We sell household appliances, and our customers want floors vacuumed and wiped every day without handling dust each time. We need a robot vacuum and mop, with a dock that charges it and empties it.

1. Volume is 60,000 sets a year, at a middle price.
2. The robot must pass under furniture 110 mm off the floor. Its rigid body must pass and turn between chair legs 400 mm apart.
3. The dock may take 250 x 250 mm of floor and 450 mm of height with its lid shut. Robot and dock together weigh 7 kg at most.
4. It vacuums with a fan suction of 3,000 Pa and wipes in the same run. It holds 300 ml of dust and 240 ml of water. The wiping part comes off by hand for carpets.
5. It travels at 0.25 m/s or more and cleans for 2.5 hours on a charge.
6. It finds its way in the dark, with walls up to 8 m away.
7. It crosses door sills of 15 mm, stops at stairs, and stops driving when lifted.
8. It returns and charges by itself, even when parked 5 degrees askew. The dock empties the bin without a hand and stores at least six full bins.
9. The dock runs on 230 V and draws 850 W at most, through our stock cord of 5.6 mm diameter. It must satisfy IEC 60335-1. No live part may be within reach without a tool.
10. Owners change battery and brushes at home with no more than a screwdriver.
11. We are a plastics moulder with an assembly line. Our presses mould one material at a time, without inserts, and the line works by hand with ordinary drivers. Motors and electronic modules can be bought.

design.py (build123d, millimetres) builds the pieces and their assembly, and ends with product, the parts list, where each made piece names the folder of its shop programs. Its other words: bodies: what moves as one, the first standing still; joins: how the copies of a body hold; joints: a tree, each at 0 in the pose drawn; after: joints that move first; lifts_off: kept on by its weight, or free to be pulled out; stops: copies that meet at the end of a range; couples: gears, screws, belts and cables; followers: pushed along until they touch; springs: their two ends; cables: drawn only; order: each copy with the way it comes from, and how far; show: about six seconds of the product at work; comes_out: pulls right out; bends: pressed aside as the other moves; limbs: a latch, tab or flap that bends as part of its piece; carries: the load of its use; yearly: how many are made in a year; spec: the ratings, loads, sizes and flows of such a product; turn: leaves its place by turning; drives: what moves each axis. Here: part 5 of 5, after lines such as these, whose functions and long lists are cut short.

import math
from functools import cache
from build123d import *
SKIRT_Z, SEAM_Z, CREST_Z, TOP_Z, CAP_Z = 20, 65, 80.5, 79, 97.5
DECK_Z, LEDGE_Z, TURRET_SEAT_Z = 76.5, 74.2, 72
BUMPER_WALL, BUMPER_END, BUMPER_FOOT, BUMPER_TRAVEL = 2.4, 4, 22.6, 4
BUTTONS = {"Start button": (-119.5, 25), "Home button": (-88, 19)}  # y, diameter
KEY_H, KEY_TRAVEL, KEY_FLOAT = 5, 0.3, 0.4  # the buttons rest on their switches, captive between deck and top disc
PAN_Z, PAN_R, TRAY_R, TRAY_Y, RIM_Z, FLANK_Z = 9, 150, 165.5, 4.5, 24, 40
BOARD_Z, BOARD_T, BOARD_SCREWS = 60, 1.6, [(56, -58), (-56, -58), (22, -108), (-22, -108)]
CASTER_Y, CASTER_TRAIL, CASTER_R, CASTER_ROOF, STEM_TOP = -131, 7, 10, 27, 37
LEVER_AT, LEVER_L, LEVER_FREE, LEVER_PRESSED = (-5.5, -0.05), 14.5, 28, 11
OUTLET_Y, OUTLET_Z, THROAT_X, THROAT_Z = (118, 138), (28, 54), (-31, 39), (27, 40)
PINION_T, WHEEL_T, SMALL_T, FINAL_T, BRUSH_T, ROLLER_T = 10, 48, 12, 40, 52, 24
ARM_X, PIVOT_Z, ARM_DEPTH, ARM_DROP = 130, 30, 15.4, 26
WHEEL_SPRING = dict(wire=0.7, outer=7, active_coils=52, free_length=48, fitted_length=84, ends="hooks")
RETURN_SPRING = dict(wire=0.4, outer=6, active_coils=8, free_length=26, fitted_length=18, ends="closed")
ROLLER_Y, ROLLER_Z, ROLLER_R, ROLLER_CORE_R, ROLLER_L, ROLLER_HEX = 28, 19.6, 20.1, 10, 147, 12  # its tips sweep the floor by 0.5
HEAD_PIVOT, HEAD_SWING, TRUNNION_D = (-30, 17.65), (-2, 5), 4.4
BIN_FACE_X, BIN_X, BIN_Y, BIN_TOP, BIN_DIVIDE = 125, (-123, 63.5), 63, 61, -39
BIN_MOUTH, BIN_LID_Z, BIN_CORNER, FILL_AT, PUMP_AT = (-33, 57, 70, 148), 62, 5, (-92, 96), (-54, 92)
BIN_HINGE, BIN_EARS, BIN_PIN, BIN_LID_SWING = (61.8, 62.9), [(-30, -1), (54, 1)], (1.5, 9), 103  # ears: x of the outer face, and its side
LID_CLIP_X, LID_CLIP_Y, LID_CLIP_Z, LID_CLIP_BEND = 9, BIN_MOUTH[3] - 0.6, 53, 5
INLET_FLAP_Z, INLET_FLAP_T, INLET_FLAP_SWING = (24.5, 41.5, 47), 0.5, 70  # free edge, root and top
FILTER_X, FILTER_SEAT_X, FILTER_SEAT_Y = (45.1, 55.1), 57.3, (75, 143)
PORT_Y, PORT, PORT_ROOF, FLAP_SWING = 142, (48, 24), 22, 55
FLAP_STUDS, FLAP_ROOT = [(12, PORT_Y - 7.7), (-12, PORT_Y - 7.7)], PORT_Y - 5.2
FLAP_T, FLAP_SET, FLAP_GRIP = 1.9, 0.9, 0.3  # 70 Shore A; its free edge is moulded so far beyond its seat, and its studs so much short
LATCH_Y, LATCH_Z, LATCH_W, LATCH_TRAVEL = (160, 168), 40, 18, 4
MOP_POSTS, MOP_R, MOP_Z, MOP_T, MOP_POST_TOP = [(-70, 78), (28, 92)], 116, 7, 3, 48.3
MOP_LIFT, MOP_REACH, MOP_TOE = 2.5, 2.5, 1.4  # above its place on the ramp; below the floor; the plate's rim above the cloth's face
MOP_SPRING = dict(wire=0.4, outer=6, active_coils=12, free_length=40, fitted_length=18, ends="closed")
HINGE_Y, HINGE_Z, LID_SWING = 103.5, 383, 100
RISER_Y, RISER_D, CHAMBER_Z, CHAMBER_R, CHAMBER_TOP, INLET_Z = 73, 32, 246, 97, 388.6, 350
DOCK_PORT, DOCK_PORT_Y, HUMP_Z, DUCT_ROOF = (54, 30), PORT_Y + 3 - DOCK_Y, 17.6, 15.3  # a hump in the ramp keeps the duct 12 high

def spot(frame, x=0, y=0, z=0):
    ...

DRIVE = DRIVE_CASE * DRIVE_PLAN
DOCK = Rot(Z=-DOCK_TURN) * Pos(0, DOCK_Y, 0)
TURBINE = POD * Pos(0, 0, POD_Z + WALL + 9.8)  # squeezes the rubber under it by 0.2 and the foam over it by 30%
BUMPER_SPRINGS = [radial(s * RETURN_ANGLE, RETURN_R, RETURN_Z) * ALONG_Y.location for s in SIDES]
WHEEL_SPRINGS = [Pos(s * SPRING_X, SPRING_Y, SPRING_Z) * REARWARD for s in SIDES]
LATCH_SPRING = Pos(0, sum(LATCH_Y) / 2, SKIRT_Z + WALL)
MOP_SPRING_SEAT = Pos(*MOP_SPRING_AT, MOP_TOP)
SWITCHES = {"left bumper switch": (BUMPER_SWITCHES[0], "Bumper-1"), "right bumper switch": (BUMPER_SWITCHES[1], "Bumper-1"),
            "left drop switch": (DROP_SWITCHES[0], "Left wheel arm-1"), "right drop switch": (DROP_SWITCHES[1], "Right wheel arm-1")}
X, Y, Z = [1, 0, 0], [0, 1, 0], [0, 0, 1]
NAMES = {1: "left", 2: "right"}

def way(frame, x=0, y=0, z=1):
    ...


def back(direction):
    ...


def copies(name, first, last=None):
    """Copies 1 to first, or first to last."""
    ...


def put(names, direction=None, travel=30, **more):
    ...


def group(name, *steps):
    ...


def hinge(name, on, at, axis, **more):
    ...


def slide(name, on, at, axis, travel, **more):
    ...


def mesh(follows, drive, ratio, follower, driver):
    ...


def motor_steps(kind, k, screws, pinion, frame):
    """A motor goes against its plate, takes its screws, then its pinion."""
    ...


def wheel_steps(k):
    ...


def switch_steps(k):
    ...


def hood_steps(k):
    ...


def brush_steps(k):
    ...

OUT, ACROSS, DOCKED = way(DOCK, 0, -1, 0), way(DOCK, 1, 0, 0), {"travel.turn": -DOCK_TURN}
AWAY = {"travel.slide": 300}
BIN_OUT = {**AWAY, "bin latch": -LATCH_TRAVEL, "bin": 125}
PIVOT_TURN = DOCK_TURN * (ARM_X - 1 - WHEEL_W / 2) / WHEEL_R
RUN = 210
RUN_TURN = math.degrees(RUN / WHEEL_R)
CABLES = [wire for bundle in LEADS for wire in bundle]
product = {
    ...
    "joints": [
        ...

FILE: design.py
        slide("bin", "robot", (0, BIN_Y, BIN_TOP), Y, [0, 125], comes_out=True, after={**AWAY, "bin latch": -LATCH_TRAVEL}),
        slide("bin latch", "bin", (0, LATCH_Y[0], LATCH_Z), Z, [-LATCH_TRAVEL, 0]),
        hinge("bin lid", "bin", (BIN_EARS[0][0], *BIN_HINGE), X, range=[0, BIN_LID_SWING], after={**BIN_OUT, "lid clip": LID_CLIP_BEND}, holds_by=["Bin lid-1", "Bin body-1"]),
        slide("mop", "bin", (*MOP_POSTS[0], SKIRT_Z), Z, [-MOP_Z - MOP_REACH, MOP_LIFT], lifted=True),  # its spring presses it on the floor or the ramp
        *[hinge(name, "robot", spot(p, *LEVER_AT, 3), way(p), range=[0, LEVER_FREE - LEVER_PRESSED + 2]) for name, (p, _) in SWITCHES.items()],
        *[slide(body, "robot", (0, y, z), Z, [-KEY_TRAVEL, rise]) for k, (name, (y, _)) in enumerate(BUTTONS.items(), 1)
          for body, z, rise in ((name.lower(), DECK_Z, KEY_FLOAT), (f"key {k}", BOARD_Z + BOARD_T + 3, 0))],
        hinge("turbine", "dock", spot(TURBINE, 0, 0, 66), Z),
        # Magnets hold the lid shut with 13 N against the gasket's 2.5 N. Open, it leans on its stop; 3.5 N more would tip the dock.
        hinge("dock lid", "dock", spot(DOCK, 0, HINGE_Y, HINGE_Z), back(ACROSS), range=[0, LID_SWING]),
        slide("bag", "dock", spot(DOCK, 0, 48, INLET_Z), Z, [0, 140], comes_out=True, lifts_off=True, after={"dock lid": LID_SWING}),
    ],
    "limbs": [{"name": "emptying flap", "of": "Emptying flap-1", "box": [[-25, FLAP_ROOT, PORT_ROOF - 2], [25, PORT_Y + 13, PORT_ROOF + 1]], "at": [0, FLAP_ROOT, PORT_ROOF - FLAP_T], "axis": back(X),
               "range": [0, FLAP_SWING], "after": DOCKED},
              {"name": "inlet flap", "of": "Inlet flap-1", "box": [[THROAT_X[0] - 4, BIN_Y, INLET_FLAP_Z[0] - 1], [THROAT_X[1] + 4, BIN_Y + 4, INLET_FLAP_Z[1]]], "at": [0, BIN_Y + 2.3, INLET_FLAP_Z[1]], "axis": X,
               "range": [0, INLET_FLAP_SWING]},
              {"name": "lid clip", "of": "Bin lid-1", "box": [[LID_CLIP_X - 6, BIN_MOUTH[3] - 3, LID_CLIP_Z - 4], [LID_CLIP_X + 6, BIN_MOUTH[3] + 2, BIN_TOP]], "at": [LID_CLIP_X, LID_CLIP_Y - 0.9, BIN_TOP], "axis": back(X),
               "range": [0, LID_CLIP_BEND]}],
    "stops": [
        *[{"joint": f"{side} arm", "at": at, "between": [f"{side.title()} wheel arm-1", f"{side.title()} wheel hood-1"]} for side in NAMES.values() for at in (0, -ARM_DROP)],
        *[{"joint": "bumper.slide", "at": at, "between": ["Bumper-1", "Upper shell-1"]} for at in (0, BUMPER_TRAVEL)],
        *[{"joint": "head", "at": at, "between": ["Roller housing-1", other]} for at, other in zip(HEAD_SWING, ("Chassis-1", "Head clamp-1"))],
        {"joint": "bin latch", "at": 0, "between": ["Bin latch-1", "Bin body-1"]}, {"joint": "bin latch", "at": -LATCH_TRAVEL, "between": ["Bin latch-1", "Bin floor-1"]},
        *[{"joint": name.lower(), "at": KEY_FLOAT, "between": [f"{name}-1", "Top disc-1"]} for name in BUTTONS],
        {"joint": "bag", "at": 0, "between": ["Dust bag-1", "Bag inlet-1"]}, {"joint": "bin lid", "at": 0, "between": ["Bin lid-1", "HEPA filter-1"]}, {"joint": "bin lid", "at": BIN_LID_SWING, "between": ["Bin lid-1", "Bin body-1"]},
        {"joint": "mop", "at": -MOP_Z - MOP_REACH, "between": ["Mop stud-1", "Bin floor-1"]}, {"joint": "mop", "at": MOP_LIFT, "between": ["Mop plate-1", "Bin floor-1"]},
        {"joint": "dock lid", "at": 0, "between": ["Lid magnet-3", "Lid magnet-1"]}, {"joint": "dock lid", "at": LID_SWING, "between": ["Dock lid-1", "Dock cylinder-1"]},
    ],
    "couples": [
        *[couple for k, side in NAMES.items() for couple in (
            mesh(f"{side} second gear", f"{side} wheel", FINAL_T / SMALL_T, f"Second gear-{k}", f"Axle gear-{k}"),
            mesh(f"{side} first gear", f"{side} second gear", WHEEL_T / SMALL_T, f"First gear-{k}", f"Second gear-{k}"),
            mesh(f"{side} wheel rotor", f"{side} first gear", WHEEL_T / PINION_T, f"Pinion-{k}", f"First gear-{k}"),
            mesh(f"{side} brush gear", f"{side} brush", BRUSH_T / SMALL_T, f"First gear-{k + 2}", f"Brush gear-{k}"),
            mesh(f"{side} brush rotor", f"{side} brush gear", WHEEL_T / PINION_T, f"Pinion-{k + 2}", f"First gear-{k + 2}"))],
        mesh("idler", "roller", ROLLER_T / WHEEL_T, "Idler gear-1", "Roller gear-1"), mesh("roller first gear", "idler", WHEEL_T / SMALL_T, "First gear-5", "Idler gear-1"),
        mesh("roller rotor", "roller first gear", WHEEL_T / PINION_T, "Roller pinion-1", "First gear-5"),
    ],
    "drives": [  # the screws of wheels and brushes only retain them: flats carry the torque
        *[{"joint": f"{side} wheel", "by": [f"Wheel motor-{k}", f"Wheel rotor-{k}"], "rated": 0.2, "peak": 0.6, "speed": 480} for k, side in NAMES.items()],  # 64:1
        *[{"joint": f"{side} brush", "by": [f"Brush motor-{k}", f"Brush rotor-{k}"], "rated": 0.03, "peak": 0.08, "speed": 950} for k, side in NAMES.items()],  # 20.8:1
        {"joint": "roller", "by": ["Roller motor-1", "Roller rotor-1"], "rated": 0.05, "peak": 0.2, "speed": 7200},  # 9.6:1
        {"joint": "lidar", "by": ["Lidar-1", "Lidar head-1"], "rated": 0.004, "peak": 0.01, "speed": 1800},
        {"joint": "fan", "by": ["Fan-1", "Fan impeller-1"], "rated": 0.011, "peak": 0.02, "speed": 108000},
        {"joint": "turbine", "by": ["Turbine-1", "Turbine rotor-1"], "rated": 0.16, "peak": 0.4, "speed": 180000},
    ],
    "springs": [
        *[{"copy": f"Wheel spring-{k}", "from": [f"{side} arm", spot(WHEEL_SPRINGS[k - 1])], "to": ["robot", spot(WHEEL_SPRINGS[k - 1], z=WHEEL_SPRING["fitted_length"])]} for k, side in NAMES.items()],
        *[{"copy": f"Return spring-{k}", "from": [seat, spot(frame)], "to": [moved, spot(frame, z=RETURN_SPRING["fitted_length"])]}
          for k, (seat, moved, frame) in enumerate([("robot", "bumper", BUMPER_SPRINGS[0]), ("robot", "bumper", BUMPER_SPRINGS[1]), ("bin", "bin latch", LATCH_SPRING)], 1)],
        {"copy": "Mop spring-1", "from": ["mop", spot(MOP_SPRING_SEAT)], "to": ["bin", spot(MOP_SPRING_SEAT, z=MOP_SPRING["fitted_length"])]},
    ],
    "followers": [{"joint": "mop", "between": ["Mop plate-1", "Dock shell-1"], "toward": -1},  # past the ramp's edge it is the cloth that bears
                  *({"joint": name, "between": [f"Switch lever-{k}", pusher], "toward": -1} for k, (name, (_, pusher)) in enumerate(SWITCHES.items(), 1)),
                  *({"joint": f"key {k}", "between": [f"Switch plunger-{k}", f"{name}-1"], "toward": 1} for k, name in enumerate(BUTTONS, 1))],
    "bends": [*([c, other] for c in copies("Dock contact", 2) for other in ("Bin body-1", *copies("Charging strip", 2))), ["Throat bellows-1", "Roller housing-1"],
              *(["Port seal-1", other] for other in ("Bin floor-1", "Bin body-1", "Chassis-1"))],
    "cables": CABLES,
    "order": [
        group("base", put("Dock base-1"), put("Base gasket-1", Z)),
        put("Dock shell-1"), put("Cord bush-1", back(Z)), put("@base", back(Z)), put(copies("Base screw", 4), back(Z)), put(copies("Foot", 4), back(Z)), put("Port seal-1", Z, 20),
        put(["Power unit-1", "Cord clamp-1"], Z, 180), put(copies("Power unit screw", 2) + copies("Cord screw", 2), Z, 170), put("Status light-1", back(OUT), 12),
        group("panel", put("Dock panel-1"), put([*copies("Dock contact", 2), "Beacon baffle-1"], back(OUT)), put(copies("Contact screw", 2), back(OUT)), put("Dock board-1", back(OUT)), put(copies("Dock board screw", 2), back(OUT))),
        put("@panel", OUT, 120), put(copies("Panel screw", 2), Z, 80), put(["Riser pipe-1", "Turbine plug-1"], Z, 180),
        group("pod", put("Motor pod-1"), put(["Lower mount-1", "Exhaust filter-1"], Z, 130), put(["Turbine-1", "Turbine rotor-1"], Z, 130), put("Upper mount-1", Z)),
        group("inlet", put("Bag inlet-1"), put(["Collar gasket-1", "Bag sensor-1"], OUT), put("Inlet gasket-1", back(Z))),
        group("chamber", put("Bag chamber-1"), put("Riser seal-1", back(Z)), put(["Grommet-2", *copies("Lid magnet", 2)], Z), put("@pod", back(Z), 80), put(copies("Pod screw", 3), back(Z)), put("@inlet", Z, 150), put(copies("Inlet screw", 2), Z, 150)),
        group("top", put("Dock cylinder-1"), put("@chamber", Z, 270)), put("@top", Z, 130), put(copies("Chamber screw", 4), Z, 220),  # with a driver of 250 mm
        put("Motor filter-1", Z, 150), put("Filter grille-1", Z, 150), put("Dust bag-1", Z, 150),
        group("lid", put("Dock lid-1"), put(["Dock lid gasket-1", *copies("Lid magnet", 3, 4)], back(Z))), put("@lid", Z), put("Hinge pin-1", ACROSS, 80),
        group("robot",
              put("Chassis-1"), put([*copies("Cliff sensor", 4), "UV lamp-1", "Speaker-1", "Bin socket-1", "Battery socket-1"], Z), put(copies("Lamp screw", 2), Z),

              *[put(f"Return spring-{k}", way(frame), 12) for k, frame in enumerate(BUMPER_SPRINGS, 1)],
              *switch_steps(1), *switch_steps(2), *wheel_steps(1), *wheel_steps(2),
              group("caster", put("Caster fork-1"), put("Caster stem-1", back(Z)), put("Caster roller-1", back(Z)), put("Caster axle-1", X)),
              put("@caster", back(Z), 40), put("Caster clip-1", back(X), 8), put("ToF sensor-1", Z), put(copies("ToF screw", 2), Z),
              group("roller drive", put("Roller gear case-1"), put(["Bush-5", "Gear pin-7", "Idler pin-1"], X), *motor_steps("Roller", 1, "Motor screw", "Roller pinion-1", DRIVE),
                    put("First gear-5", X), put("Roller gear-1", X), put("Idler gear-1", X), put("Roller gear cover-1", X), put(copies("Gear cover screw", 3), X)),
              group("head", put("Roller housing-1"), put("@roller drive", X, 60), put(copies("Gear case screw", 2), Z, 60), put("Throat bellows-1", Y), put("Throat frame-1", Y)),
              put("@head", Z, 70), put(copies("Head clamp", 2), Z, 50), put(copies("Housing screw", 4), Z, 50),
              *hood_steps(1), *hood_steps(2), put("Wall sensor-1", back(X)), *brush_steps(1), *brush_steps(2),
              group("duct", put("Fan duct-1"), put("Outlet gasket-1", back(X)), put("Fan gasket-1", Z), put("Duct gasket-1", back(Z))), put("@duct", Z, 50), put(["Fan-1", "Fan impeller-1"], Z), put(copies("Fan screw", 3), Z),
              put(["Lidar-1", "Lidar head-1"], Z), put(copies("Lidar screw", 4), Z),
              group("board", put("Main board-1"), *[put([f"Button switch-{k}", f"Switch plunger-{k}"], Z) for k in (1, 2)]), put("@board", Z), put(copies("Board screw", 4), Z),
              group("mop", put("Mop plate-1"), put("Mop cloth-1", back(Z)), put([*copies("Mop stud", 2), "Mop spring-1"], Z, 45)),
              group("bin top", put("Bin body-1"), put(copies("Charging strip", 2), Y), put("Throat gasket-1", back(Y)), put("Inlet flap-1", back(Z)), put(["Bin plug-1", "Fill plug-1", "Grommet-1"], Z)),
              group("filter", put("HEPA filter-1"), put("Filter gasket-1", X)),
              group("bin lid", put("Bin lid-1"), put("Bin lid gasket-1", back(Z))),
              group("bin", put("Bin floor-1"), put("Emptying flap-1", back(Z)), put(["Water pump-1", "Return spring-3"], Z),
                    put("Bin latch-1", Z), put("@bin top", Z, 60), put("Wire cover-1", Z), put("@filter", Z, 50), put("@bin lid", path=[[0, -0.7, 0], [0, 0, 30]]),
                    put("Bin lid pin-1", back(X), 10), put("Bin lid pin-2", X, 10), put("@mop", back(Z), 40)),
              put("@bin", Y, 130),
              group("shell", put("Upper shell-1"), put(copies("Homing receiver", 2), back(Y), 8)),
              put("@shell", Z, 90), put(copies("Shell screw", 4), back(Z), 60), put(["Start button-1", "Home button-1", "Turret guard-1"], Z), put(copies("Turret screw", 3), Z), put(["Top disc-1", "Turret cap-1"], Z),
              group("bumper", put("Bumper-1"), put("Front window-1", back(Y))), put("@bumper", path=[[0, 0, 3], [0, -190, 0]]), put("Bumper strip-1", path=[[0, 0, -7], [0, -190, 0]]), put(copies("Strip screw", 6), back(Z)),
              put("Battery-1", back(Z), 50), put("Battery cover-1", back(Z)), put(copies("Battery screw", 2), back(Z)),
              group("bearing", put("Bearing block-1"), put(["Bearing inner ring-1", "Bearing outer ring-1"], X)),
              group("roller", put("Roller core-1"), put(copies("Roller blade", 3) + copies("Bristle strip", 3), X, 160), put("Drive cap-1", X), put("Idle cap-1", back(X)), put("Roller pin-1", back(X)), put("@bearing", back(X))),
              put("@roller", turn={"at": [77.7, ROLLER_Y, ROLLER_Z], "axis": Y, "angle": -8}, path=[[-5.7, 0, -0.8], [0, 0, -50]]),
              group("guard", put("Roller guard-1"), put("Floor lip-1", back(Z))), put("@guard", back(Z))),
        put("@robot", OUT, 200),
    ],
    "show": [
        {"move": {"dock lid": 80, **DOCKED, "left wheel": PIVOT_TURN, "right wheel": -PIVOT_TURN, "lidar": 210}, "seconds": 1},
        {"move": {"dock lid": 0, "start button": -KEY_TRAVEL, "lidar": 360}, "seconds": 0.7},
        {"move": {"start button": 0, "turbine": 720, "emptying flap": FLAP_SWING, "inlet flap": INLET_FLAP_SWING, "lidar": 540}, "seconds": 0.8},
        {"move": {"emptying flap": 0, "turbine": 900, "lidar": 600}, "seconds": 0.3},
        {"move": {"travel.slide": RUN, "left wheel": PIVOT_TURN + RUN_TURN, "right wheel": RUN_TURN - PIVOT_TURN, "caster roller": math.degrees(RUN / CASTER_R),
                  "left brush": -480, "right brush": 480, "roller": 960, "fan": 1080, "lidar": 1080}, "seconds": 2.5, "steady": True},
        {"move": {"bumper.slide": BUMPER_TRAVEL, "head": 3, "left brush": -560, "right brush": 560, "roller": 1120, "fan": 1260, "lidar": 1170}, "seconds": 0.4},
        {"move": {"bumper.slide": 0, "head": 0, "travel.turn": 0, "left wheel": RUN_TURN, "right wheel": RUN_TURN, "left brush": -720, "right brush": 720, "roller": 1440, "fan": 1620, "lidar": 1350}, "seconds": 0.8},
    ],
    "carries": [{"on": ["Bin floor-1"], "newtons": 4}],  # 240 ml of water and 300 ml of dust
    "spec": {"grams": 6000, "volts": 230, "watts": 850, "run_hours": 2.5,
             "flows": [{"of": "air", "in": [0, ROLLER_Y + 16, PAN_Z - 1], "out": [0, 100, 45], "open": {"inlet flap": INLET_FLAP_SWING}, "bore": 8},  # floor to bin
                       {"of": "air", "in": [FILTER_X[1] + 4, 128, 41], "out": [140, 82, 48], "bore": 8},  # behind the filter to the exhaust
                       {"of": "air", "in": spot(DOCK, 0, DOCK_PORT_Y, 10), "out": spot(DOCK, 0, 0, INLET_Z), "bore": 10}]},  # dock's port to bag
}
